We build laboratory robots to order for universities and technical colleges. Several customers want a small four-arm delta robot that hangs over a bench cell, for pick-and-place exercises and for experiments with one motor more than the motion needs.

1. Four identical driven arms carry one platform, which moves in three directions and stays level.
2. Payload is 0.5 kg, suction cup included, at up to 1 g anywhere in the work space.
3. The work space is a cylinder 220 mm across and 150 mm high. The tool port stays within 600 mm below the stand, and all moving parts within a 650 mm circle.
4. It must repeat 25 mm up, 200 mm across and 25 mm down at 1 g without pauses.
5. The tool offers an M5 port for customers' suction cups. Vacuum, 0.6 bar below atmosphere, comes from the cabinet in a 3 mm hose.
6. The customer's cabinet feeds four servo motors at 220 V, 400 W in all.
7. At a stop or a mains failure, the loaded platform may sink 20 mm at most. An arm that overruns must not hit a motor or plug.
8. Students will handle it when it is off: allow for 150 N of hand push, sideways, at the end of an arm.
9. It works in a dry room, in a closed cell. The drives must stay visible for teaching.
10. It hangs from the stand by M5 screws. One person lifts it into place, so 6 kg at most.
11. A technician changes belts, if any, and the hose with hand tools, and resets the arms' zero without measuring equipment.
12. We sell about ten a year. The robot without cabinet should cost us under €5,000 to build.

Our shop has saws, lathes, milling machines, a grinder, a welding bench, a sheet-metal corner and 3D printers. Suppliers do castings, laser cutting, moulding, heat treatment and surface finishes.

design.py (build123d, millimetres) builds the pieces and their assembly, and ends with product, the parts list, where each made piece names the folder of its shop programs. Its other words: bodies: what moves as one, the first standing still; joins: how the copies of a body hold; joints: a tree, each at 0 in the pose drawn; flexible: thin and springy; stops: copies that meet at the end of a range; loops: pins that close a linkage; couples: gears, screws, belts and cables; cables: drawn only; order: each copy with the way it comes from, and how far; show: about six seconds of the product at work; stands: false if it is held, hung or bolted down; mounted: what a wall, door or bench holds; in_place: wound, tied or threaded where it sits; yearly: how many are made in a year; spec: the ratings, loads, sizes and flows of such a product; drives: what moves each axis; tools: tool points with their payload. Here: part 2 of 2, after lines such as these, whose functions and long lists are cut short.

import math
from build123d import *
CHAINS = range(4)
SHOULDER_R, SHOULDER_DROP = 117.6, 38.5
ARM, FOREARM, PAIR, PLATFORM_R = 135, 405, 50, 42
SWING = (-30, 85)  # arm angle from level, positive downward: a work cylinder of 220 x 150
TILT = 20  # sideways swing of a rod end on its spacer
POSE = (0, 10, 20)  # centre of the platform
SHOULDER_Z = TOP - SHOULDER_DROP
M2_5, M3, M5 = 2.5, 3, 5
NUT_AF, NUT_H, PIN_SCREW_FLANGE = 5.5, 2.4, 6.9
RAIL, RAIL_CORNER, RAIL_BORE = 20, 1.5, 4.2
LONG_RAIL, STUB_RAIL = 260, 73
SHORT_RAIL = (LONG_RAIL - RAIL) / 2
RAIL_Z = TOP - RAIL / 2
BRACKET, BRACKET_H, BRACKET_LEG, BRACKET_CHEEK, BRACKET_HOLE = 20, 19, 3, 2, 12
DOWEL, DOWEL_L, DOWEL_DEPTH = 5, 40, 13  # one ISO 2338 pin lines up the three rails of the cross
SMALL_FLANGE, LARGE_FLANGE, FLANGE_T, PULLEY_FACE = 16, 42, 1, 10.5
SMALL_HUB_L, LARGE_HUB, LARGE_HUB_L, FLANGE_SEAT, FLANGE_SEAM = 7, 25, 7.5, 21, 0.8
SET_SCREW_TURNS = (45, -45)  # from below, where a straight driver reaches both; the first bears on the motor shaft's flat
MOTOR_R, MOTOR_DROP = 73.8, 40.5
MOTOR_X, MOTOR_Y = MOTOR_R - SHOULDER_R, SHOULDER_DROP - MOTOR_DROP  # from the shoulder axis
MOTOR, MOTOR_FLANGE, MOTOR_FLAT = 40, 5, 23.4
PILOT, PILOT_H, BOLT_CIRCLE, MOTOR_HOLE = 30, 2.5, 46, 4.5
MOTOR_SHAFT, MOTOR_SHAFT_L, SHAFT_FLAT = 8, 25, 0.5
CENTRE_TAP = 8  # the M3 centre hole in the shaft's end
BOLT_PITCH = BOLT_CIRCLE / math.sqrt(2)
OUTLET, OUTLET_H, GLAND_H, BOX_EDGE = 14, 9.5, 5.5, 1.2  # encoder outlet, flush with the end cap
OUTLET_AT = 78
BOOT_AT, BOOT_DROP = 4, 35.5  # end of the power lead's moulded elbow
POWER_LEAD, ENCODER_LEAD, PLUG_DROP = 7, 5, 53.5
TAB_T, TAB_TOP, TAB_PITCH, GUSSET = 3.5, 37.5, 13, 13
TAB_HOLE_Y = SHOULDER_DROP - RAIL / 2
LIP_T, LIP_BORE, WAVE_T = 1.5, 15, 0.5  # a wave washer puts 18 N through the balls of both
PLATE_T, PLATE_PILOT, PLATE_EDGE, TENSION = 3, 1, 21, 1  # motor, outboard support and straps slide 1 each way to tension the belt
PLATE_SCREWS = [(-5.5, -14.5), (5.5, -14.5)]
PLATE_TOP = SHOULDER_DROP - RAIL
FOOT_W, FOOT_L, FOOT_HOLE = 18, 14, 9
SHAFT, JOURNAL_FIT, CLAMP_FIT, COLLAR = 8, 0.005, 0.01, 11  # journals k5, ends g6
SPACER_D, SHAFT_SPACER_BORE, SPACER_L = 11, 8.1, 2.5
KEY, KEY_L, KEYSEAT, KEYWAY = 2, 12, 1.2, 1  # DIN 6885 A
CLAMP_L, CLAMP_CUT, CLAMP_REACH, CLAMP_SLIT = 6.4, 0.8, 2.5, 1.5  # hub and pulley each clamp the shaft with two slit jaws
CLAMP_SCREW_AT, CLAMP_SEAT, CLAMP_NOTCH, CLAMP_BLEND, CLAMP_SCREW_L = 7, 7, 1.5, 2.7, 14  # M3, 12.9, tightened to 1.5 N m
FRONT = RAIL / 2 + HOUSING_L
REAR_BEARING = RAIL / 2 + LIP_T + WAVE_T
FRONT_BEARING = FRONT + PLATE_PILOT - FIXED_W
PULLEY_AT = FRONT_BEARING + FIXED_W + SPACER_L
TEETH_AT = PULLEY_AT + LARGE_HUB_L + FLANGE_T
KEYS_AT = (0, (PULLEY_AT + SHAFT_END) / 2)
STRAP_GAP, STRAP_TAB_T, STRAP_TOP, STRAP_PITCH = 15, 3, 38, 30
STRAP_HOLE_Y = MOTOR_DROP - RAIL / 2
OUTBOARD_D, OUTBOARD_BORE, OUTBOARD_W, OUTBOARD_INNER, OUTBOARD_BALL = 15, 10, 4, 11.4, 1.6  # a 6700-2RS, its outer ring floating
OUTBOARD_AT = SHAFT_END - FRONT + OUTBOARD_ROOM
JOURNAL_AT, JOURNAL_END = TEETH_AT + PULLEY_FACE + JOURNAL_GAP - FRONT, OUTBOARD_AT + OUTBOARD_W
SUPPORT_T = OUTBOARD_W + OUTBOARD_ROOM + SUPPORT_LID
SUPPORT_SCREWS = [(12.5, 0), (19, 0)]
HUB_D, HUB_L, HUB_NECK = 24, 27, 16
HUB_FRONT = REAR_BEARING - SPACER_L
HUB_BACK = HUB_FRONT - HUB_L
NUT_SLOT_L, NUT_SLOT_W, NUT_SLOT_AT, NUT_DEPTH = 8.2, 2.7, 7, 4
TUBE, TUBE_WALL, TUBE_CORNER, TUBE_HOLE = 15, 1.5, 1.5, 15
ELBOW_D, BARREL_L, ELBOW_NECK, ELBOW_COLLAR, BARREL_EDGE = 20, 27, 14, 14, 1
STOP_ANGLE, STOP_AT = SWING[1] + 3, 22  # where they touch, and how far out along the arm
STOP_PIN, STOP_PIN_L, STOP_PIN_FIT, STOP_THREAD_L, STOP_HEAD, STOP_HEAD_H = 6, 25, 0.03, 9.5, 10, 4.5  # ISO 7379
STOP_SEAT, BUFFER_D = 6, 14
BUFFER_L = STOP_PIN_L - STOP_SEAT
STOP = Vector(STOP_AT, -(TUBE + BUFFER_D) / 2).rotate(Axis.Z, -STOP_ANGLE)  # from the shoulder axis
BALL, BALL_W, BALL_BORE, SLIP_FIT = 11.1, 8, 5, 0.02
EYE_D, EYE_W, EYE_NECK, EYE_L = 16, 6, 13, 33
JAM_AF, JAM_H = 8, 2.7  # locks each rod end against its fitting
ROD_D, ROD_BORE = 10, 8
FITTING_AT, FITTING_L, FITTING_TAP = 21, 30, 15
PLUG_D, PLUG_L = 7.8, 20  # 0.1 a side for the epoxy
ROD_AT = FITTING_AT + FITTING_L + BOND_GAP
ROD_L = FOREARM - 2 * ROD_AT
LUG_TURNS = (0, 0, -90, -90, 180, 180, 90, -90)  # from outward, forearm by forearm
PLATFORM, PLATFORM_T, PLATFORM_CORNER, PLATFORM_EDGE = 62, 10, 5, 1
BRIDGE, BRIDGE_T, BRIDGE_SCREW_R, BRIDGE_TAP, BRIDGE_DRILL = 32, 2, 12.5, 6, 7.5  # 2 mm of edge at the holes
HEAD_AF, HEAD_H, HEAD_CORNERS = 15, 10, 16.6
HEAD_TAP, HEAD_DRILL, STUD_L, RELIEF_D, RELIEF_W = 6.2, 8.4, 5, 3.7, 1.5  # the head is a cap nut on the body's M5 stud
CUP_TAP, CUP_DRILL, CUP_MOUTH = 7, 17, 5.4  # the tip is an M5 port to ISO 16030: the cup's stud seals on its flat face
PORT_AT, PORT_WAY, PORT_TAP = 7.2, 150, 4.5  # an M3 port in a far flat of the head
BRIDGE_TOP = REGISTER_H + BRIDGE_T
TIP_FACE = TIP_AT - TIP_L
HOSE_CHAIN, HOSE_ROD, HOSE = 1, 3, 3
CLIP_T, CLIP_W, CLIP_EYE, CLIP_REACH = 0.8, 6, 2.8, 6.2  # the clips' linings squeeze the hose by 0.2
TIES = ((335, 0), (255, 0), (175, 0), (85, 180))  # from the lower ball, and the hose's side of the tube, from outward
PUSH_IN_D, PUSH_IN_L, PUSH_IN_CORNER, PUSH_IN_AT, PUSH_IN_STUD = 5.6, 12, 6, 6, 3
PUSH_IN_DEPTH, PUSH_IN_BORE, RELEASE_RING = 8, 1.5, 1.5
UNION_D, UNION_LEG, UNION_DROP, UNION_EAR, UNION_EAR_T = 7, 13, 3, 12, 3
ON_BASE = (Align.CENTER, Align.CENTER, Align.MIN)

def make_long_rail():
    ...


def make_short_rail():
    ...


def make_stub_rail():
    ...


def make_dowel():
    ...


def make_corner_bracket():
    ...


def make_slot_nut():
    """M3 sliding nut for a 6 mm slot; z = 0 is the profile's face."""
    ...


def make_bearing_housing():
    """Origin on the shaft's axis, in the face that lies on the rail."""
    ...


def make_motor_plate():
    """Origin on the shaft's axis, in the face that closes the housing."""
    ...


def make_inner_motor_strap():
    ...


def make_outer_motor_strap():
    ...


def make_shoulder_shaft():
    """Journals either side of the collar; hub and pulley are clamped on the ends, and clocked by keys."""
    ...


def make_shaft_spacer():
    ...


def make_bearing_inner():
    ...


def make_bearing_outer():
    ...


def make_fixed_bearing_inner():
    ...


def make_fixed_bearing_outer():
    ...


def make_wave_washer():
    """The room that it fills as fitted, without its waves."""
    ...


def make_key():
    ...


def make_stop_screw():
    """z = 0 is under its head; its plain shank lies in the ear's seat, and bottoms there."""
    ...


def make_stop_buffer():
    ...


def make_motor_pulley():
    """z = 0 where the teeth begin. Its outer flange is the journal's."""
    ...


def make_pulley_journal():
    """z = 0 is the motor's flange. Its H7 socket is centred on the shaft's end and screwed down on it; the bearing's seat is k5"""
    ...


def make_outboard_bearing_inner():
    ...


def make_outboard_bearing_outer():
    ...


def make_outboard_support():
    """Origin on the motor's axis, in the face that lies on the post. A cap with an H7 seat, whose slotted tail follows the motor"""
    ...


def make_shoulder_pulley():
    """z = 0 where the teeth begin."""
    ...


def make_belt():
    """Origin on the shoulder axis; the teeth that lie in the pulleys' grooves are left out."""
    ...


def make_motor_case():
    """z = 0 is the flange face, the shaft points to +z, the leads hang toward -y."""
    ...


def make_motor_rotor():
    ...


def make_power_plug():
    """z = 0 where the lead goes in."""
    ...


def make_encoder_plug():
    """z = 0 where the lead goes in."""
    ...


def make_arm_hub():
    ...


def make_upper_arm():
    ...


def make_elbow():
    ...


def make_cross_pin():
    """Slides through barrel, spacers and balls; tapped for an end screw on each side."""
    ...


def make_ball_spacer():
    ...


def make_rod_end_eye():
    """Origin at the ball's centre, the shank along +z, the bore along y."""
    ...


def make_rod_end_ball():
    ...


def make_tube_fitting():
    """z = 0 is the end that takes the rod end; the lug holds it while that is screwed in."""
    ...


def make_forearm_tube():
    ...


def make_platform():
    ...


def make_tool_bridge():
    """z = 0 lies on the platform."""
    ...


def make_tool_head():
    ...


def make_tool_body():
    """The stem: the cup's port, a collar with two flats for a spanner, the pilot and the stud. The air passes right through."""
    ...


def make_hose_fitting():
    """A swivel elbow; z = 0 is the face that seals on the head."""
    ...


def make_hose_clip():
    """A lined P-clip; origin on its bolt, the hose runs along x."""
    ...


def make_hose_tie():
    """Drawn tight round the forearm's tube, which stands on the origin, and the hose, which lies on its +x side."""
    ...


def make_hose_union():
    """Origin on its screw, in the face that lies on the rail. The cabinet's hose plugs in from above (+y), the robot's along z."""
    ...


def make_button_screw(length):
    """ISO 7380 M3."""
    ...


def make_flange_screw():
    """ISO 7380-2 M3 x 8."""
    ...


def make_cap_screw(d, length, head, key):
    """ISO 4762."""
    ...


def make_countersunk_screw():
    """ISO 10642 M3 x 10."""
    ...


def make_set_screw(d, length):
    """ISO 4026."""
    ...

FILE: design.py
def make_nut(flange=0, insert=0):
    """ISO 4032 M3; with a flange DIN 6923, with a nylon insert ISO 10511."""
    with BuildPart() as nut:
        with BuildSketch():
            RegularPolygon(NUT_AF / 2, 6, major_radius=False)
        extrude(amount=3.7 if flange else NUT_H)
        if flange:
            Cylinder(flange / 2, 0.9, align=ON_BASE)
        if insert:
            with Locations((0, 0, NUT_H)):
                Cone(2.6, 2.2, insert, align=ON_BASE)
        Hole(M3 / 2)
    return nut.part


def make_jam_nut():
    """ISO 4035 M5."""
    with BuildPart() as nut:
        with BuildSketch():
            RegularPolygon(JAM_AF / 2, 6, major_radius=False)
        extrude(amount=JAM_H)
        Hole(M5 / 2)
    return nut.part


# ---------------------------------------------------------------- where things sit

def arm_angle(k, platform):
    """The angle of arm k that puts the platform's centre there."""
    p = Vector(platform).rotate(Axis.Z, -90 * k)
    out, down = p.X + PLATFORM_R - SHOULDER_R, SHOULDER_Z - p.Z
    span = math.hypot(out, down)
    return math.degrees(math.atan2(down, out) - math.acos((ARM ** 2 + span ** 2 + p.Y ** 2 - FOREARM ** 2) / (2 * ARM * span)))


def rod_place(upper, lower, pin_way):
    """Origin at the lower ball, z toward the upper one, y as near the pins' direction as it can be."""
    along = (upper.position - lower.position).normalized()
    return Plane(lower.position, x_dir=pin_way.cross(along), z_dir=along).location


def way(place, x, y, z):
    """A direction of that place, in the robot's frame."""
    return (place * Pos(x, y, z)).position - place.position


FLIP, DOWNWARD = Rot(0, 180, 0), Rot(90, 0, 0)
BRACKET_SEATS = [Pos(BRACKET_HOLE, 0) * Rot(-90, 0, 0), Pos(0, BRACKET_HOLE) * Rot(0, 0, 90) * Rot(90, 0, 0)]
SMALL_SET_SCREWS = [Pos(0, 0, -SMALL_HUB_L / 2) * Rot(0, 0, turn) * DOWNWARD for turn in SET_SCREW_TURNS]
CLAMP_SCREW = Pos(-CLAMP_SCREW_AT, -CLAMP_SEAT, 0) * DOWNWARD
HUB_CLAMP, PULLEY_CLAMP = Pos(0, 0, HUB_FRONT - CLAMP_L / 2), Pos(0, 0, CLAMP_L / 2 - FLANGE_T - LARGE_HUB_L)
HUB_SET_SCREW = Pos(0, 0, HUB_BACK + NUT_DEPTH) * DOWNWARD
GLAND = Pos(0, -MOTOR / 2 - OUTLET_H - GLAND_H, -OUTLET_AT) * Rot(-90, 0, 0)
HEAD_PORT = Rot(0, 0, PORT_WAY) * Pos(HEAD_AF / 2, 0, PORT_AT) * Rot(0, 90, 0)
FITTING_CORNER = Pos(0, 0, PUSH_IN_AT) * Rot(0, -90, 0)  # the hose leaves upward
UNION_CORNER = Pos(-UNION_EAR, -UNION_DROP, UNION_D / 2)

chains = [Rot(0, 0, 90 * k) for k in CHAINS]
angles = [arm_angle(k, POSE) for k in CHAINS]
shoulders = [chain * Pos(SHOULDER_R, 0, SHOULDER_Z) * Rot(90, 0, 0) for chain in chains]  # x outward, y up, z toward the pulley
arms = [shoulder * Rot(0, 0, -angle) for shoulder, angle in zip(shoulders, angles)]
motors = [shoulder * Pos(MOTOR_X, MOTOR_Y, FRONT) for shoulder in shoulders]
straps = [shoulder * Pos(MOTOR_X, MOTOR_Y, -RAIL / 2) * FLIP for shoulder in shoulders]
small_pulleys = [shoulder * Pos(MOTOR_X, MOTOR_Y, TEETH_AT) for shoulder in shoulders]
supports = [motor * Pos(0, 0, OUTBOARD_AT) for motor in motors]
motor_bolts = [motor * place for motor in motors for place in GridLocations(BOLT_PITCH, BOLT_PITCH, 2, 2)]
power_plugs = [motor * Pos(0, -PLUG_DROP, -BOOT_AT) * Rot(-90, 0, 0) for motor in motors]
encoder_plugs = [motor * Pos(0, -PLUG_DROP, -OUTLET_AT) * Rot(-90, 0, 0) for motor in motors]
arm_bolts = [arm * Pos(x, 0, 0) for arm in arms for x in (HUB_NECK + TUBE_HOLE, ARM - ELBOW_NECK - TUBE_HOLE)]
clamp_screws = [arm * clamp * CLAMP_SCREW for arm in arms for clamp in (HUB_CLAMP, Pos(0, 0, TEETH_AT) * PULLEY_CLAMP)]
nut_seats = [bolt * FLIP * Pos(0, 0, TUBE / 2) for bolt in arm_bolts]
clips = nut_seats[2 * HOSE_CHAIN:2 * HOSE_CHAIN + 2]
arm_nuts = [seat * Pos(0, 0, CLIP_T * (n // 2 == HOSE_CHAIN)) for n, seat in enumerate(nut_seats)]
hose_union = shoulders[HOSE_CHAIN] * Pos(-UNION_EAR, TAB_HOLE_Y, -RAIL / 2) * FLIP
stop_seats = [shoulder * Pos(STOP.X, STOP.Y, RAIL / 2) * FLIP for shoulder in shoulders]  # z out of each ear

# Each chain has three brackets: at the centre, and inside and outside its stub rail.
brackets = [chain * Pos(x, y, RAIL_Z) * Rot(0, 0, turn) for chain in chains for x, y, turn in
            ((RAIL / 2, RAIL / 2, 0), (MOTOR_R - RAIL / 2, -RAIL / 2, 180), (MOTOR_R + RAIL / 2, -RAIL / 2, -90))]
# Places on the profiles' faces (x along the slot, z out of it), each with the thickness that its screw holds.
bracket_seats = [(bracket * seat, BRACKET_LEG) for bracket in brackets for seat in BRACKET_SEATS]
housing_seats = [(s * Pos(x, TAB_HOLE_Y, RAIL / 2), TAB_T) for s in shoulders for x in (-TAB_PITCH / 2, TAB_PITCH / 2)]
strap_seats = [(strap * Pos(x, STRAP_HOLE_Y, 0), STRAP_TAB_T) for strap in straps for x in (STRAP_PITCH / 2, -STRAP_PITCH / 2)]
foot_seats = [(s * Pos(MOTOR_X, PLATE_TOP, FRONT + FOOT_HOLE) * DOWNWARD * Rot(0, 0, 90), PLATE_T) for s in shoulders]
seats = bracket_seats + housing_seats + strap_seats + foot_seats + [(hose_union, UNION_EAR_T)]

# Pins 1 to 4 are in the elbows, 5 to 8 in the platform; each has two ends, with z outward.
platform_place = Pos(*POSE)
pins = [arm * Pos(ARM, 0, 0) for arm in arms] + [platform_place * chain * Pos(PLATFORM_R, 0, 0) * Rot(90, 0, 0) for chain in chains]
pin_ends = [pin * side for pin in pins for side in (Location(), FLIP)]
balls = [end * Pos(0, 0, PAIR / 2) for end in pin_ends]
RODS = range(2 * len(CHAINS))
rods = [rod_place(balls[i], balls[i + len(RODS)], way(chains[i // 2], 0, 1, 0)) for i in RODS]
rod_tips = [rod * Pos(0, 0, FOREARM) * Rot(180, 0, 0) for rod in rods] + rods  # z from each ball into its forearm
fittings = [tip * Pos(0, 0, FITTING_AT) * Rot(0, 0, turn) for tip, turn in zip(rod_tips, [*(-t for t in LUG_TURNS), *LUG_TURNS])]
bridge_top = platform_place * Pos(0, 0, PLATFORM_T / 2 + BRIDGE_T)
tool_place = bridge_top * Pos(0, 0, -BRIDGE_TOP)
tool_point = (tool_place * Pos(0, 0, TIP_FACE)).position
hose_fitting = bridge_top * HEAD_PORT
ties = [rods[HOSE_ROD] * Pos(0, 0, at) * Rot(0, 0, turn) for at, turn in TIES]

if __name__ == "__main__":
    short_rail, stub_rail, corner_bracket, slot_nut = make_short_rail(), make_stub_rail(), make_corner_bracket(), make_slot_nut()
    housing, motor_plate = make_bearing_housing(), make_motor_plate()
    inner_strap, outer_strap, hose_clip, hose_tie = make_inner_motor_strap(), make_outer_motor_strap(), make_hose_clip(), make_hose_tie()
    stop_screw, stop_buffer = make_stop_screw(), make_stop_buffer()
    shaft, shaft_spacer, key, wave_washer = make_shoulder_shaft(), make_shaft_spacer(), make_key(), make_wave_washer()
    bearing_inner, bearing_outer = make_bearing_inner(), make_bearing_outer()
    fixed_inner, fixed_outer = make_fixed_bearing_inner(), make_fixed_bearing_outer()
    motor_case, motor_rotor = make_motor_case(), make_motor_rotor()
    power_plug, encoder_plug = make_power_plug(), make_encoder_plug()
    motor_pulley, shoulder_pulley, belt = make_motor_pulley(), make_shoulder_pulley(), make_belt()
    journal, support = make_pulley_journal(), make_outboard_support()
    outboard_inner, outboard_outer = make_outboard_bearing_inner(), make_outboard_bearing_outer()
    hub, upper_arm, elbow = make_arm_hub(), make_upper_arm(), make_elbow()
    cross_pin, ball_spacer, eye, ball = make_cross_pin(), make_ball_spacer(), make_rod_end_eye(), make_rod_end_ball()
    tube_fitting, forearm_tube = make_tube_fitting(), make_forearm_tube()
    frame_screw, motor_screw, arm_screw = make_button_screw(8), make_button_screw(12), make_button_screw(20)
    plate_screw, bridge_screw, pin_screw = make_countersunk_screw(), make_cap_screw(M2_5, 6, 4.5, 2), make_flange_screw()
    short_set, hub_set, clamp_screw = make_set_screw(M3, 4), make_set_screw(M3, 8), make_cap_screw(M3, CLAMP_SCREW_L, 5.5, 2.5)
    arm_nut, motor_nut, hub_nut, jam_nut = make_nut(insert=1.6), make_nut(flange=8), make_nut(), make_jam_nut()
    on_shaft = SHAFT / 2 - SHAFT_FLAT
    on_rotor = (MOTOR_SHAFT / 2 - SHAFT_FLAT, MOTOR_SHAFT / 2)
    belt_place = Pos(0, 0, TEETH_AT + PULLEY_FACE / 2) * Rot(0, 0, math.degrees(math.atan(MOTOR_Y / MOTOR_X)))

    assembly = Compound(children=[
        chains[1] * Pos(-LONG_RAIL / 2, 0, RAIL_Z) * make_long_rail(),  # Long rail-1
        Pos(-DOWEL_L / 2, 0, RAIL_Z) * Rot(0, 90, 0) * make_dowel(),  # Dowel-1
        *[chain * Pos(RAIL / 2, 0, RAIL_Z) * short_rail for chain in chains[::2]],  # Short rail
        *[chain * Pos(MOTOR_R, -RAIL / 2, RAIL_Z) * Rot(0, 0, -90) * stub_rail for chain in chains],  # Stub rail
        *[place * corner_bracket for place in brackets],  # Corner bracket
        *[seat * slot_nut for seat, _ in seats],  # Slot nut
        *[seat * Pos(0, 0, grip) * frame_screw for seat, grip in seats],  # Frame screw
        *[s * Pos(0, 0, RAIL / 2) * housing for s in shoulders],  # Bearing housing
        *[s * Pos(0, 0, RAIL / 2 + LIP_T) * wave_washer for s in shoulders],  # Wave washer
        *[s * Pos(0, 0, REAR_BEARING) * bearing_outer for s in shoulders],  # Bearing outer ring
        *[a * Pos(0, 0, REAR_BEARING) * bearing_inner for a in arms],  # Bearing inner ring
        *[s * Pos(0, 0, FRONT_BEARING) * fixed_outer for s in shoulders],  # Fixed bearing outer ring
        *[a * Pos(0, 0, FRONT_BEARING) * fixed_inner for a in arms],  # Fixed bearing inner ring
        *[s * Pos(0, 0, FRONT) * motor_plate for s in shoulders],  # Motor plate
        *[s * Pos(x, y, FRONT + PLATE_T - 0.04) * plate_screw for s in shoulders for x, y in PLATE_SCREWS],  # Plate screw
        *[place * motor_case for place in motors],  # Motor case
        *[place * motor_rotor for place in motors],  # Motor rotor
        *[place * Pos(0, 0, PLATE_T) * motor_screw for place in motor_bolts],  # Motor screw
        *[place * Pos(0, 0, -MOTOR_FLANGE) * FLIP * motor_nut for place in motor_bolts],  # Motor nut
        *[place * inner_strap for place in straps],  # Inner motor strap
        *[place * outer_strap for place in straps],  # Outer motor strap
        *[place * encoder_plug for place in encoder_plugs],  # Encoder plug
        *[place * power_plug for place in power_plugs],  # Power plug
        *[place * motor_pulley for place in small_pulleys],  # Motor pulley
        *[p * hole * Pos(0, 0, r + 4) * short_set for p in small_pulleys for hole, r in zip(SMALL_SET_SCREWS, on_rotor)],  # Motor pulley screw
        *[s * belt_place * belt for s in shoulders],  # Belt
        *[place * journal for place in motors],  # Pulley journal
        *[place * Pos(0, 0, JOURNAL_END) * frame_screw for place in motors],  # Journal screw
        *[place * outboard_inner for place in supports],  # Outboard bearing inner ring
        *[place * outboard_outer for place in supports],  # Outboard bearing outer ring
        *[place * support for place in supports],  # Outboard support
        *[place * Pos(x, y, SUPPORT_T) * motor_screw for place in supports for x, y in SUPPORT_SCREWS],  # Support screw
        *[a * shaft for a in arms],  # Shoulder shaft
        *[a * Pos(0, 0, z) * shaft_spacer for a in arms for z in (HUB_FRONT, PULLEY_AT - SPACER_L)],  # Shaft spacer
        *[a * Pos(SHAFT / 2 - KEYSEAT, 0, z) * Rot(0, 90, 0) * key for a in arms for z in KEYS_AT],  # Key
        *[a * Pos(0, 0, TEETH_AT) * shoulder_pulley for a in arms],  # Shoulder pulley
        *[a * hub for a in arms],  # Arm hub
        *[place * clamp_screw for place in clamp_screws],  # Clamp screw
        *[a * HUB_SET_SCREW * Pos(0, 0, NUT_SLOT_AT + NUT_SLOT_W / 2 - NUT_H) * hub_nut for a in arms],  # Hub nut
        *[a * HUB_SET_SCREW * Pos(0, 0, on_shaft + 8) * hub_set for a in arms],  # Hub screw
        *[a * Pos(HUB_NECK, 0, 0) * upper_arm for a in arms],  # Upper arm
        *[a * Pos(ARM, 0, 0) * Rot(0, 0, 180) * elbow for a in arms],  # Elbow
        *[place * Pos(0, 0, TUBE / 2) * arm_screw for place in arm_bolts],  # Arm screw
        *[place * arm_nut for place in arm_nuts],  # Arm nut
        *[place * stop_buffer for place in stop_seats],  # Stop buffer
        *[place * Pos(0, 0, BUFFER_L) * stop_screw for place in stop_seats],  # Stop screw
        *[place * hose_clip for place in clips],  # Hose clip
        *[place * cross_pin for place in pins],  # Cross pin
        *[end * Pos(0, 0, BARREL_L / 2) * ball_spacer for end in pin_ends],  # Ball spacer
        *[place * ball for place in balls],  # Rod end ball
        *[place * Pos(0, 0, BALL_W / 2) * pin_screw for place in balls],  # Pin screw
        *[place * eye for place in rod_tips],  # Rod end eye
        *[place * tube_fitting for place in fittings],  # Tube fitting
        *[place * FLIP * jam_nut for place in fittings],  # Jam nut
        *[place * Pos(0, 0, ROD_AT) * forearm_tube for place in rods],  # Forearm tube
        platform_place * make_platform(),  # Platform-1
        bridge_top * Pos(0, 0, -BRIDGE_T) * make_tool_bridge(),  # Tool bridge-1
        *[bridge_top * place * bridge_screw for place in PolarLocations(BRIDGE_SCREW_R, 4)],  # Bridge screw
        bridge_top * make_tool_head(),  # Tool head-1
        tool_place * make_tool_body(),  # Tool body-1
        hose_fitting * make_hose_fitting(),  # Hose fitting-1
        *[place * hose_tie for place in ties],  # Hose tie

        hose_union * make_hose_union(),  # Hose union-1
    ])


# ---------------------------------------------------------------- the product

def copies(name, k, each=1):
    """The copies of a piece that belong to chain, pin or forearm k."""
    return [f"{name}-{k * each + i + 1}" for i in range(each)]


def copy(name, k):
    return f"{name}-{k + 1}"


def put(names, toward=None, travel=0):
    step = {"put": [names] if isinstance(names, str) else names}
    return step | {"from": toward, "travel": travel} if toward is not None else step


def slot_screws(*numbers):
    return [put(copy("Frame screw", n), way(seats[n][0], 0, 0, 1), 12) for n in numbers]


HOUSING_SEAT, STRAP_SEAT = len(bracket_seats), len(bracket_seats + housing_seats)
FOOT_SEAT, UNION_SEAT = STRAP_SEAT + len(strap_seats), len(seats) - 1
UP, DOWN = Vector(0, 0, 1), Vector(0, 0, -1)


def frame_steps():
    steps = [put("Long rail-1"), put("Dowel-1", [1, 0, 0], DOWEL_L), put("Short rail-1", [1, 0, 0], 20), put("Short rail-2", [-1, 0, 0], 20)]
    for k in CHAINS:  # slot nuts slide in from the rails' ends, the innermost first
        pulley_side = [6 * (k - 1) % len(bracket_seats) + 1, 6 * k + 2, 6 * k + 5, HOUSING_SEAT + 2 * k, HOUSING_SEAT + 2 * k + 1]
        for n in pulley_side + [6 * k, STRAP_SEAT + 2 * k, STRAP_SEAT + 2 * k + 1] + [UNION_SEAT] * (k == HOSE_CHAIN):
            steps.append(put(copy("Slot nut", n), way(chains[k], 1, 0, 0), SHORT_RAIL))
    for k in CHAINS:
        steps += [put(copy("Corner bracket", 3 * k), UP, 25), *slot_screws(6 * k, 6 * k + 1)]
    for k in CHAINS:
        out = way(chains[k], 0, -1, 0)
        stub = [put(copy("Stub rail", k)), put([copy("Slot nut", n) for n in (6 * k + 3, 6 * k + 4, FOOT_SEAT + k)], out, STUB_RAIL),
                put(copies("Corner bracket", k, 3)[1:], UP, 25), *slot_screws(6 * k + 3, 6 * k + 4)]
        steps += [{"group": f"stub {k + 1}", "steps": stub}, put(f"@stub {k + 1}", UP, 25), *slot_screws(6 * k + 2, 6 * k + 5)]
    return steps


def drive_steps(k):
    front, back = way(shoulders[k], 0, 0, 1), way(shoulders[k], 0, 0, -1)
    spindle = [put(copy("Shoulder shaft", k)), put([copy("Bearing outer ring", k), copy("Bearing inner ring", k)], back, 40),
               put([copy("Fixed bearing outer ring", k), copy("Fixed bearing inner ring", k)], front, 35)]
    shoulder = [put(copy("Bearing housing", k)), put(copy("Wave washer", k), front, 40), put(f"@spindle {k + 1}", front, 70),
                put(copy("Motor plate", k), front, 30), put(copies("Plate screw", k, 2), front, 12)]
    return [{"group": f"spindle {k + 1}", "steps": spindle}, {"group": f"shoulder {k + 1}", "steps": shoulder},
            put(f"@shoulder {k + 1}", DOWN, 45), *slot_screws(HOUSING_SEAT + 2 * k, HOUSING_SEAT + 2 * k + 1, FOOT_SEAT + k)]


def motor_steps(k):
    front, back = way(shoulders[k], 0, 0, 1), way(shoulders[k], 0, 0, -1)
    nuts = copies("Motor nut", k, 4)
    halves = [{"put": [copy(half, k)], "path": [way(straps[k], side * 13.5, 0, 0), DOWN * 70]} for half, side in (("Inner motor strap", 1), ("Outer motor strap", -1))]
    return [{"put": [copy(piece, k) for piece in ("Motor case", "Motor rotor", "Encoder plug", "Power plug")],
             "path": [back * (PILOT_H + 1), DOWN * 5, back * (MOTOR_SHAFT_L - PILOT_H), DOWN * 55]},
            put(copies("Motor screw", k, 4), front, 14),
            {"put": nuts[::2], "path": [back * 4.5, DOWN * 30]}, {"put": nuts[1::2], "path": [back * 4.5, UP * 35]},
            halves[0], *slot_screws(STRAP_SEAT + 2 * k), halves[1], *slot_screws(STRAP_SEAT + 2 * k + 1)]


def belt_steps(k):
    """The belt is laid round both pulleys; each gripper takes one, and they go on together, with the belt taut between them."""
    front, screws = way(shoulders[k], 0, 0, 1), zip(copies("Motor pulley screw", k, 2), SMALL_SET_SCREWS)
    stage = [put(copy("Shoulder pulley", k)), {"put": [copy("Belt", k)], "in_place": "wound"}, put(copy("Motor pulley", k), way(shoulders[k], 1, 0, 0), 6)]
    return [put(copy("Shaft spacer", 2 * k + 1), front, 25), put(copy("Key", 2 * k + 1), way(arms[k], 1, 0, 0), 4),
            {"group": f"belt stage {k + 1}", "steps": stage}, put(f"@belt stage {k + 1}", front, 25),
            put(copy("Clamp screw", 2 * k + 1), way(arms[k], 0, -1, 0), CLAMP_SCREW_L + 2),
            *[put(name, way(small_pulleys[k] * hole, 0, 0, 1), 6) for name, hole in screws]]


def outboard_steps(k):
    """The belt is tensioned against the support. With its screws and straps slack, the motor is levered back from the housing, the support is
    screwed tight, and the lever is taken away. Once a strand rings at 690 Hz like this, the motor is screwed tight where it has settled,
    in line with the loaded bearing, and its straps are pushed home. This is set again after running in."""
    front = way(shoulders[k], 0, 0, 1)
    journal = [put(copy("Pulley journal", k)), put([copy("Outboard bearing outer ring", k), copy("Outboard bearing inner ring", k)], front, 6)]
    return [{"group": f"journal {k + 1}", "steps": journal}, put(f"@journal {k + 1}", front, 14), put(copy("Journal screw", k), front, 10),
            put(copy("Outboard support", k), front, 12), put(copies("Support screw", k, 2), front, 14)]


def arm_steps(k):
    """The stop goes on last, since it lies in line with the hub's clamp screw unless the arm is raised."""
    front, back, outward = way(arms[k], 0, 0, 1), way(arms[k], 0, 0, -1), way(arms[k], 1, 0, 0)
    arm = [put(copy("Arm hub", k)), put(copy("Hub nut", k), back, 10), put(copy("Upper arm", k), outward, 25), put(copy("Elbow", k), outward, 25),
           put(copies("Arm screw", k, 2), front, 22), *[put(copies("Hose clip", 0, 2), back, 6)] * (k == HOSE_CHAIN), put(copies("Arm nut", k, 2), back, 6)]
    return [put(copy("Shaft spacer", 2 * k), back, 32), put(copy("Key", 2 * k), outward, 4), {"group": f"arm {k + 1}", "steps": arm},
            put(f"@arm {k + 1}", back, 30), put([copy("Clamp screw", 2 * k), copy("Hub screw", k)], way(arms[k], 0, -1, 0), CLAMP_SCREW_L + 2),
            put(copy("Stop buffer", k), DOWN, 20), put(copy("Stop screw", k), back, STOP_PIN_L + STOP_THREAD_L + 2)]


def pin_steps(n):
    return [put(copy("Cross pin", n), way(pins[n], 0, 0, 1), 46),
            *[put(copy("Ball spacer", i), way(pin_ends[i], 0, 0, 1), 17) for i in (2 * n, 2 * n + 1)]]


def platform_steps():
    """The head is held with its port toward the hose's forearm, and the body is screwed into it with thread sealant."""
    tool = [put("Tool bridge-1"), put("Tool head-1", UP, 8), put("Tool body-1", DOWN, BRIDGE_TOP + STUD_L + 2), put("Hose fitting-1", way(hose_fitting, 0, 0, 1), 6)]
    platform = [put("Platform-1"), put("@tool", UP, 28), put(copies("Bridge screw", 0, 4), UP, 8), *[step for k in CHAINS for step in pin_steps(len(CHAINS) + k)]]
    return [{"group": "tool", "steps": tool}, {"group": "platform", "steps": platform}]


def forearm_steps(i):
    """The rod ends are screwed in dry and locked with their jam nuts, then set on the jig's two pins while their fittings cure in the tube;
    thread locker is wicked in last."""
    ends, out = (i, i + len(RODS)), way(pin_ends[i], 0, 0, 1)
    groups, rod = [], [put(copy("Forearm tube", i))]
    for n in ends:
        away = way(rod_tips[n], 0, 0, -1)
        groups.append({"group": f"rod end {n + 1}", "steps": [put(copy("Tube fitting", n)), put(copy("Jam nut", n), away, 5),
                                                              put([copy("Rod end eye", n), copy("Rod end ball", n)], away, FITTING_TAP + JAM_H)]})
        rod.append(put(f"@rod end {n + 1}", away, PLUG_L + 3))
    platform = [put("@platform", -out, BALL_W + 2)] if i == 0 else []
    return [*groups, {"group": f"forearm {i + 1}", "steps": rod}, put(f"@forearm {i + 1}", out, BALL_W + 2), *platform,
            put([copy("Pin screw", n) for n in ends], out, 10)]


def pin_set(n):
    return copies("Cross pin", n) + [name for piece in ("Ball spacer", "Rod end ball", "Pin screw") for name in copies(piece, n, 2)]


def rotor_body(k):
    once = ("Motor rotor", "Motor pulley", "Pulley journal", "Journal screw", "Outboard bearing inner ring")
    return [copy(piece, k) for piece in once] + copies("Motor pulley screw", k, 2)


def arm_body(k):
    once = ("Shoulder shaft", "Bearing inner ring", "Fixed bearing inner ring", "Shoulder pulley", "Arm hub", "Hub nut", "Hub screw", "Upper arm", "Elbow")
    twice = ("Shaft spacer", "Key", "Clamp screw", "Arm screw", "Arm nut")
    hose_clips = copies("Hose clip", 0, 2) * (k == HOSE_CHAIN)
    return [copy(piece, k) for piece in once] + [name for piece in twice for name in copies(piece, k, 2)] + pin_set(k) + hose_clips


def forearm_body(i):
    ends = [copy(piece, n) for piece in ("Tube fitting", "Rod end eye", "Jam nut") for n in (i, i + len(RODS))]
    return [copy("Forearm tube", i), *ends] + copies("Hose tie", 0, len(TIES)) * (i == HOSE_ROD)


def tool_hose():
    """From the union in a loop behind the hub, through both clips, round the outside of the elbow's pin, down the forearm under its ties,
    and in a bow to the head. It is gripped on both sides of each joint, and is renewed by its two push-in ends, two nuts and new ties."""
    def on(body, place, point, heading):
        return [body, (place * Pos(*point)).position, way(place, *heading).normalized()]

    arm, rod, k, down = f"arm {HOSE_CHAIN + 1}", f"forearm {HOSE_ROD + 1}", HOSE_CHAIN, (0, 0, -1)
    eye, on_tube = CLIP_EYE / 2 + CLIP_T, (ROD_D + HOSE) / 2
    pitch = TIES[-2][0] - TIES[-1][0]
    return [*[on("frame", hose_union * UNION_CORNER, (0, 0, z), (0, 0, 1)) for z in (UNION_LEG - PUSH_IN_DEPTH, UNION_LEG)],
            on("frame", shoulders[k], (0, 11, -43), (0, -1, 0)),
            on(arm, arms[k], (8, -3, -29), (1, 0, 1.5)),
            *[on(arm, clip, (x, CLIP_REACH, eye), (-1, 0, 0)) for clip in clips for x in (CLIP_W / 2, -CLIP_W / 2)],
            on(arm, arms[k], (ARM - 1, 16, -16), (8, 0, -1)),
            on(rod, rods[HOSE_ROD], (19, -6, FOREARM - 6), (-1, 1, -12)),
            *[on(rod, tie, (on_tube, 0, 0), down) for tie in ties[:-1]],
            *[on(rod, ties[-2] * Rot(0, 0, 180 * share), (on_tube + 1, 0, -pitch * share), (0, 1, -3)) for share in (0.25, 0.5, 0.75)],
            on(rod, ties[-1], (on_tube, 0, 0), down),
            on("platform", bridge_top, (-33, 48, 55), (-1, -5, 0)),
            on("platform", bridge_top, (-24, 12, 53), (1, -1, -1)),
            *[on("platform", hose_fitting * FITTING_CORNER, (0, 0, z), down) for z in (PUSH_IN_L, PUSH_IN_L - PUSH_IN_DEPTH)]]


def ball_joint(name, on, moves, i, n, turn):
    return {"name": name, "type": "ball", "on": on, "moves": moves, "at": balls[n].position, "axis": way(chains[i // 2], 0, 1, 0),
            "range": {"tilt": [-TILT, TILT], "lean": [-TILT, TILT], "turn": turn}}


def cycle(*stops):
    """Straight moves of the platform from stop to stop, in short steps, so that the four arms stay in agreement."""
    steps = []
    for start, end in zip(map(Vector, stops), map(Vector, stops[1:])):
        count = math.ceil((end - start).length / 22)
        for n in range(1, count + 1):
            place = start + (end - start) * (n / count)
            steps.append({"move": {f"shoulder {k + 1}": round(arm_angle(k, place) - angles[k], 3) for k in CHAINS},
                          "seconds": 0.15 if n in (1, count) else 0.09, "steady": True})
    return steps


CARRY = (0, 0, 105)  # the platform passes here between two stations


def station(x, y):
    """Straight down and up again; at the bottom the vacuum is switched on to take a part, or vented to leave it."""
    return [(x, y, 60), (x, y, 22), (x, y, 60), CARRY]


def made(folder, material, finish, **more):
    return {"folder": folder, "material": material, "finish": finish, **more}


def thread(male, d, pitch, start, end):
    return {"male": male, "d": d, "pitch": pitch, "from": start, "to": end}


def hole_thread(hole, start, end):
    return thread(False, M3, 0.5, (hole * Pos(0, 0, start)).position, (hole * Pos(0, 0, end)).position)


PROFILE, PLATE, STAINLESS = "aluminium 6063-T6", "aluminium 6061-T6", "stainless steel 303"
SHAFT_STEEL = "alloy steel 42CrMo4"
SILVER, MOTOR_GREY = "#9ba2b5 anodised aluminium", "#4d4d4d paint"
STEM_STEEL = "free-cutting steel 11SMnPb30"
SERVO = ("AC servo motor, 40 mm flange, short frame, 100 W 220 V, 0.32 N m at 3000 rpm, 1.1 N m peak, shaft with a flat and an M3 centre hole, absolute encoder, "
         "spring-applied holding brake 0.38 N m 24 V 6 W")
OUTBOARD_BEARING = f"ball bearing 6700-2RS, {OUTBOARD_BORE} x {OUTBOARD_D} x {OUTBOARD_W}"
ROD_END = "rod end POS5, male M5, lined"

product = {
    "name": "Four-arm delta parallel robot",
    "yearly": 10,
    "pieces": {
        "Long rail": made("long_rail", PROFILE, SILVER),
        "Short rail": made("short_rail", PROFILE, SILVER),
        "Stub rail": made("stub_rail", PROFILE, SILVER),
        "Corner bracket": made("corner_bracket", PLATE, "#8a8884 aluminium"),
        "Bearing housing": made("bearing_housing", PLATE, SILVER),
        "Motor plate": made("motor_plate", PLATE, SILVER),
        "Inner motor strap": made("inner_motor_strap", PLATE, SILVER),
        "Outer motor strap": made("outer_motor_strap", PLATE, SILVER),
        "Outboard support": made("outboard_support", PLATE, SILVER),
        "Pulley journal": made("pulley_journal", STAINLESS, "stainless steel"),
        "Shoulder shaft": made("shoulder_shaft", SHAFT_STEEL, "steel"),
        "Shaft spacer": made("shaft_spacer", STAINLESS, "stainless steel"),
        "Arm hub": made("arm_hub", PLATE, "#262626 anodised aluminium"),
        "Upper arm": made("upper_arm", PROFILE, "#a5754a anodised aluminium"),
        "Elbow": made("elbow", PLATE, SILVER),
        "Cross pin": made("cross_pin", STAINLESS, "stainless steel"),
        "Ball spacer": made("ball_spacer", STAINLESS, "stainless steel"),
        "Tube fitting": made("tube_fitting", PLATE, "#a8a8a8 anodised aluminium"),
        "Platform": made("platform", PLATE, SILVER),
        "Tool bridge": made("tool_bridge", PLATE, "#b4b8cc anodised aluminium"),
        "Tool head": made("tool_head", STEM_STEEL, "blackened steel", threads=[thread(False, M5, 0.8, [0, 0, 0], [0, 0, HEAD_TAP]), hole_thread(HEAD_PORT, 0, -PORT_TAP)]),
        "Tool body": made("tool_body", STEM_STEEL, "blackened steel", threads=[thread(True, M5, 0.8, [0, 0, BRIDGE_TOP], [0, 0, BRIDGE_TOP + STUD_L]),
                                                                               thread(False, M5, 0.8, [0, 0, TIP_FACE], [0, 0, TIP_FACE + CUP_TAP])]),
        "Hose fitting": {"bought": "push-in swivel elbow, M3 with gasket, for 3 mm hose, vacuum to 10 bar", "material": "brass", "finish": "blackened steel",
                         "grams": 1.5, "threads": [thread(True, M3, 0.5, [0, 0, 0], [0, 0, -PUSH_IN_STUD])]},
        "Hose union": {"bought": "push-in elbow union for 3 mm hose, vacuum to 10 bar, with a screw lug", "material": "PBT", "finish": "#555555 plastic", "grams": 2},
        "Hose clip": {"bought": "rubber-lined P-clip for 3 mm, M3", "material": "stainless steel 304", "finish": "black rubber", "grams": 0.5},
        "Hose tie": {"bought": "cable tie 2.5 x 100", "material": "PA6", "finish": "#0c0c0c plastic", "grams": 0.2},
        "Stop buffer": {"bought": f"polyurethane buffer sleeve {BUFFER_D} x {STOP_PIN}, 80 Shore A, cut to {BUFFER_L}", "material": "TPU", "finish": "#4d4d4d rubber", "grams": 2.9},
        "Stop screw": {"bought": f"shoulder screw ISO 7379 {STOP_PIN} x {STOP_PIN_L}, M5, 12.9", "material": "alloy steel 42CrMo4", "finish": "blackened steel", "grams": 9.5,
                       "threads": [thread(True, M5, 0.8, [0, 0, -STOP_PIN_L], [0, 0, -STOP_PIN_L - STOP_THREAD_L])]},
        "Dowel": {"bought": f"ISO2338 {DOWEL}x{DOWEL_L}"},
        "Slot nut": {"bought": "sliding T-slot nut M3, slot 6", "material": "steel", "finish": "zinc steel", "grams": 2.5,
                     "threads": [thread(False, M3, 0.5, [0, 0, -0.6], [0, 0, -5])]},
        "Motor case": {"bought": SERVO, "finish": MOTOR_GREY, "material": "aluminium", "grams": 450},
        "Motor rotor": {"bought": SERVO, "finish": "steel", "material": "steel", "grams": 90,
                        "threads": [thread(False, M3, 0.5, [0, 0, MOTOR_SHAFT_L], [0, 0, MOTOR_SHAFT_L - CENTRE_TAP])]},
        "Encoder plug": {"bought": "keyed plug, 9 poles, 4.2 mm pitch, with hood", "finish": "#555555 plastic", "material": "PA6", "grams": 10},
        "Power plug": {"bought": "keyed plug, 4 poles, 4.2 mm pitch, 600 V 9 A, with hood", "finish": "#555555 plastic", "material": "PA6", "grams": 6},
        "Motor pulley": {"bought": "timing pulley 3GT, 15 teeth, with hub, unflanged, bore 8", "material": "aluminium", "finish": SILVER, "grams": 5,
                         "threads": [hole_thread(hole, MOTOR_SHAFT / 2, SMALL_FLANGE / 2) for hole in SMALL_SET_SCREWS]},
        "Shoulder pulley": {"bought": "timing pulley 3GT, 42 teeth, clamp hub, bore 8 with keyway", "material": "aluminium", "finish": SILVER, "grams": 44,
                            "threads": [hole_thread(PULLEY_CLAMP * CLAMP_SCREW, -CLAMP_SEAT - CLAMP_SLIT / 2, -CLAMP_SCREW_L - 3)]},
        "Belt": {"bought": "timing belt 177-3GT-9, glass cord", "material": "rubber CR", "finish": "black rubber", "grams": 4},
        "Bearing outer ring": {"bought": "BEARING 698"},
        "Bearing inner ring": {"bought": "BEARING 698"},
        "Fixed bearing outer ring": {"bought": "BEARING 608"},
        "Fixed bearing inner ring": {"bought": "BEARING 608"},
        "Outboard bearing outer ring": {"bought": OUTBOARD_BEARING, "material": "bearing steel 100Cr6", "finish": "steel", "grams": 1.3},
        "Outboard bearing inner ring": {"bought": OUTBOARD_BEARING, "material": "bearing steel 100Cr6", "finish": "steel", "grams": 0.6},
        "Wave washer": {"bought": "wave spring washer for a 19 mm bearing, 15 x 18.6, strip 0.2, 1.4 high when free", "material": "spring steel", "finish": "blackened steel", "flexible": True, "grams": 0.2},
        "Key": {"bought": "parallel key DIN 6885 A 2 x 2 x 12", "material": "steel C45", "finish": "steel", "grams": 0.4},
        "Rod end eye": {"bought": ROD_END, "material": "steel", "finish": "#9a9a9a steel", "grams": 8,
                        "threads": [thread(True, M5, 0.8, [0, 0, EYE_NECK], [0, 0, EYE_L])]},
        "Rod end ball": {"bought": ROD_END, "material": "bearing steel 100Cr6", "finish": "#6e6e6e steel", "grams": 4},
        "Jam nut": {"bought": "thin hexagon nut ISO 4035 M5", "material": "steel", "finish": "zinc steel", "grams": 0.8,
                    "threads": [thread(False, M5, 0.8, [0, 0, 0], [0, 0, JAM_H])]},
        "Forearm tube": {"bought": f"carbon fibre tube {ROD_D} x {ROD_BORE}, cut to {ROD_L:g}", "material": "carbon fibre", "finish": "#0c0c0c plastic", "grams": 13},
        # Every screw without a lock nut goes in with medium thread locker.
        "Frame screw": {"bought": "ISO7380 M3x8", "finish": "blackened steel"},
        "Motor screw": {"bought": "ISO7380 M3x12", "finish": "blackened steel"},
        "Journal screw": {"bought": "ISO7380 M3x8", "finish": "blackened steel"},
        "Support screw": {"bought": "ISO7380 M3x12", "finish": "blackened steel"},
        "Arm screw": {"bought": "ISO7380 M3x20", "finish": "blackened steel"},
        "Pin screw": {"bought": "flanged button screw ISO 7380-2 M3 x 8", "material": "stainless steel 304", "finish": "stainless steel", "grams": 0.7,
                      "threads": [thread(True, M3, 0.5, [0, 0, 0], [0, 0, -8])]},  # its flange keeps a ball on its pin
        "Plate screw": {"bought": "ISO10642 M3x10", "finish": "blackened steel"},  # behind the pulley
        "Bridge screw": {"bought": "ISO4762 M2.5x6", "finish": "blackened steel"},
        "Motor pulley screw": {"bought": "ISO4026 M3x4", "finish": "blackened steel"},
        "Hub screw": {"bought": "ISO4026 M3x8", "finish": "blackened steel"},
        "Clamp screw": {"bought": f"ISO4762 M3x{CLAMP_SCREW_L}", "finish": "blackened steel"},
        "Arm nut": {"bought": "ISO10511 M3", "finish": "blackened steel"},
        "Motor nut": {"bought": "serrated flange nut DIN 6923 M3", "material": "steel", "finish": "blackened steel", "grams": 0.8,
                      "threads": [thread(False, M3, 0.5, [0, 0, 0], [0, 0, 3.7])]},
        "Hub nut": {"bought": "ISO4032 M3", "finish": "zinc steel"},
    },
    "bodies": {
        "frame": ["Long rail-1"],
        **{f"rotor {k + 1}": rotor_body(k) for k in CHAINS},
        **{f"arm {k + 1}": arm_body(k) for k in CHAINS},
        **{f"forearm {i + 1}": forearm_body(i) for i in RODS},
        "platform": ["Platform-1", "Tool bridge-1", "Tool head-1", "Tool body-1", "Hose fitting-1", *copies("Bridge screw", 0, 4),
                     *[name for k in CHAINS for name in pin_set(len(CHAINS) + k)]],
    },
    "joins": [
        ["Dowel-1", "Long rail-1", "press"],
        *[[copy(piece, k), copy("Shoulder shaft", k), "press"] for k in CHAINS for piece in ("Bearing inner ring", "Fixed bearing inner ring")],
        *[[copy("Outboard bearing inner ring", k), copy("Pulley journal", k), "press"] for k in CHAINS],
        *[[copy(piece, k), copy("Shoulder shaft", k), "clamp"] for k in CHAINS for piece in ("Arm hub", "Shoulder pulley")],
        *[[copy(end, k), copy("Upper arm", k), "glue"] for k in CHAINS for end in ("Arm hub", "Elbow")],
        *[[copy("Tube fitting", n), copy("Forearm tube", i), "glue"] for i in RODS for n in (i, i + len(RODS))],
        # Jam nuts, backed by thread locker, keep the length that each forearm is given on the jig.
        *[[copy("Rod end eye", n), copy("Tube fitting", n), "glue"] for n in range(len(rod_tips))],
        *[[tie, copy("Forearm tube", HOSE_ROD), "tie"] for tie in copies("Hose tie", 0, len(TIES))],
    ],
    # Any three arms fix the fourth, so no shoulder moves alone: each has its whole range when the others follow.
    "joints": [
        *[{"name": f"shoulder {k + 1}", "type": "hinge", "on": "frame", "moves": f"arm {k + 1}", "at": shoulders[k].position,
           "axis": way(chains[k], 0, 1, 0), "range": [round(end - angles[k], 1) for end in SWING]} for k in CHAINS],
        *[{"name": f"motor {k + 1}", "type": "hinge", "on": "frame", "moves": f"rotor {k + 1}", "at": motors[k].position,
           "axis": way(chains[k], 0, 1, 0)} for k in CHAINS],
        *[ball_joint(f"elbow {i + 1}", f"arm {i // 2 + 1}", f"forearm {i + 1}", i, i, [-90, 60]) for i in RODS],
        ball_joint("wrist 1", "forearm 1", "platform", 0, len(RODS), [-35, 35]),
    ],
    # With its brake released, or run past its limit, an arm meets its buffer at 88 degrees. The drive's peak presses it to 90; a drop from the top
    # with 0.5 kg, the windings shorted, to 93 with 520 N. The arm is straight at 98, and the first plug is at 103. Upward, it meets its rail's end at -36.
    "stops": [{"joint": f"shoulder {k + 1}", "at": round(STOP_ANGLE - angles[k], 1), "between": [copy("Upper arm", k), copy("Stop buffer", k)]} for k in CHAINS],
    "loops": [{"between": [f"forearm {i + 1}", "platform"], "type": "ball", "at": balls[i + len(RODS)].position,
               "axis": way(chains[i // 2], 0, 1, 0)} for i in RODS[1:]],
    "couples": [{"follows": f"motor {k + 1}", "drive": f"shoulder {k + 1}", "between": [copy("Motor pulley", k), copy("Shoulder pulley", k)],
                 "belt": copy("Belt", k)} for k in CHAINS],
    # 0.32 N m rated at the motor, and a peak limited to 1.0 N m, through 42 : 15.
    # 0.5 kg at the work cylinder's edge asks 0.82 N m at rest and 2.35 N m at 1 g; carried at 1 g over 25, 200 and 25 mm without a pause, 0.75 N m RMS.
    # The belt is set to 75 N a strand. At the peak it pulls 140 N: one strand has 145 N of the 180 N that it may, and the other is still taut.
    # The small pulley runs between the motor and its outboard bearing, which leads the belt's pull into the motor plate.
    # Each brake holds 1.06 N m at the shoulder; 0.5 kg asks 0.47 at the centre and 0.82 at the work cylinder's edge.
    "drives": [{"joint": f"shoulder {k + 1}", "by": [copy("Motor case", k), copy("Motor rotor", k)], "rated": 0.89, "peak": 2.8,
                "speed": 600, "brake": True} for k in CHAINS],
    # The payload is rated at the tip's M5 port. The suction cup is chosen for the work, counts as payload, and is left out.
    # 0.5 kg takes a flat cup of 40, which pulls 54 N at -0.6 bar on its 34 of sealed diameter. That is 5.5 times a lift at 1 g; at 1 g sideways
    # it leaves 24 N against 4.9 of shear, and 840 N mm against the 98 with which a 40 mm steel cube tips.
    "tools": [{"on": "Tool body-1", "at": tool_point, "payload_kg": 0.5}],
    # The cabinet is left out. Its rails, behind the isolator and a 6 A breaker:
    #   motor power, through the contactor: servo drives 1 to 4, 220 V three-phase, 0.9 A rated and 2.9 A peak each, by Power plug-1 to -4 (U, V, W and earth, 0.5 mm2)
    #   encoders: 5 V 0.15 A each, from the same drives, by seven poles of Encoder plug-1 to -4 (supply, data pair, battery pair and shield)
    #   brakes: 24 V 0.25 A each, from a 2 A supply of their own, through the stop relay and each drive's brake output with its varistor,
    #     by the other two poles of Encoder plug-1 to -4 (a screened pair, 0.25 mm2); without current they are on
    #   tool: no wire; a vacuum pump, a reservoir with a check valve and a latching 3/2 valve (24 V 0.1 A, two controller outputs), by Hose union-1 and the 3 mm hose;
    #     the valve stays as it is at a stop or without mains, so that the part is kept
    # The stop button, the guard switch or a fault in any drive trips the two-channel stop relay: the drives brake to rest, the holding brakes close
    # after 0.2 s, and after 0.3 s the contactor cuts all four. If the mains fail, the brakes close in 0.04 s, and a standing platform sinks 15 mm at most.
    # Each drive also shorts its windings whenever power is off, which gives 0.04 N m s a radian at the shoulder. For service, a hold-to-run button
    # releases the brakes, and the arms sink on to their buffers. The robot has no guard of its own: it works in a closed cell.
    # Each motor's case has its own earth core; the frame is earthed through its stand, by toothed nuts in the top slots.
    # The cabinet's cables turn inward under the plugs, 20 clear of an arm that presses its buffer, and rise through the four openings round the cross, where they are tied to the stand.
    "cables": [
        *[{"d": POWER_LEAD, "finish": "#3c3c3c rubber", "through": [["frame", (motors[k] * Pos(0, -BOOT_DROP, -BOOT_AT)).position, DOWN],
                                                                 ["frame", power_plugs[k].position, DOWN]]} for k in CHAINS],
        *[{"d": ENCODER_LEAD, "finish": "#3c3c3c rubber", "through": [["frame", (motors[k] * GLAND).position, DOWN],
                                                                   ["frame", encoder_plugs[k].position, DOWN]]} for k in CHAINS],
        {"d": HOSE, "finish": "black rubber", "through": tool_hose()},
    ],
    "order": [
        *frame_steps(),
        *[step for stage in (drive_steps, motor_steps, belt_steps, outboard_steps, arm_steps, pin_steps) for k in CHAINS for step in stage(k)],
        *platform_steps(),
        *[step for i in RODS for step in forearm_steps(i)],
        put("Hose union-1", way(hose_union, 0, 0, 1), 10), *slot_screws(UNION_SEAT),
        {"put": copies("Hose tie", 0, len(TIES)), "in_place": "tied"},
    ],
    "show": cycle(POSE, CARRY, *station(-80, 0), *station(80, 0), *station(0, -70), *station(0, 70), POSE),
    "stands": False,
    "mounted": [copy("Stub rail", k) for k in CHAINS],  # an M5 screw from the stand into each top slot
    "spec": {
        "grams": 4900,
        "volts": 220, "watts": 400,
        "mates": [["Tool body-1", "M5"]],
        "flows": [{"of": "air", "bar": 0.6, "bore": PUSH_IN_BORE, "in": (tool_place * Pos(0, 0, TIP_FACE + 1)).position,
                   "out": (hose_fitting * FITTING_CORNER * Pos(0, 0, PUSH_IN_L - 1)).position}],
        # The payload at three times its weight, a drive's peak torque, the belt's pull on both of its shafts and on the outboard support, and an arm's drop on to its buffer.
        "loads": [{"on": "Tool body-1", "newtons": 15, "way": DOWN, "at": tool_point}, {"joint": "shoulder 1", "newton_metres": 2.8},
                  {"on": "Motor rotor-1", "newtons": 149, "way": [1, 0, 0], "at": (small_pulleys[0] * Pos(0, 0, PULLEY_FACE / 2)).position},
                  {"on": "Outboard support-1", "newtons": 149, "way": [1, 0, 0], "at": (supports[0] * Pos(0, 0, OUTBOARD_W / 2)).position},
                  {"on": "Shoulder shaft-1", "newtons": 149, "way": [-1, 0, 0], "at": (shoulders[0] * Pos(0, 0, TEETH_AT + PULLEY_FACE / 2)).position},
                  {"on": "Stop screw-1", "newtons": 520, "way": [-1, 0, 0], "at": (stop_seats[0] * Pos(0, 0, RAIL / 2)).position}],
    },
}
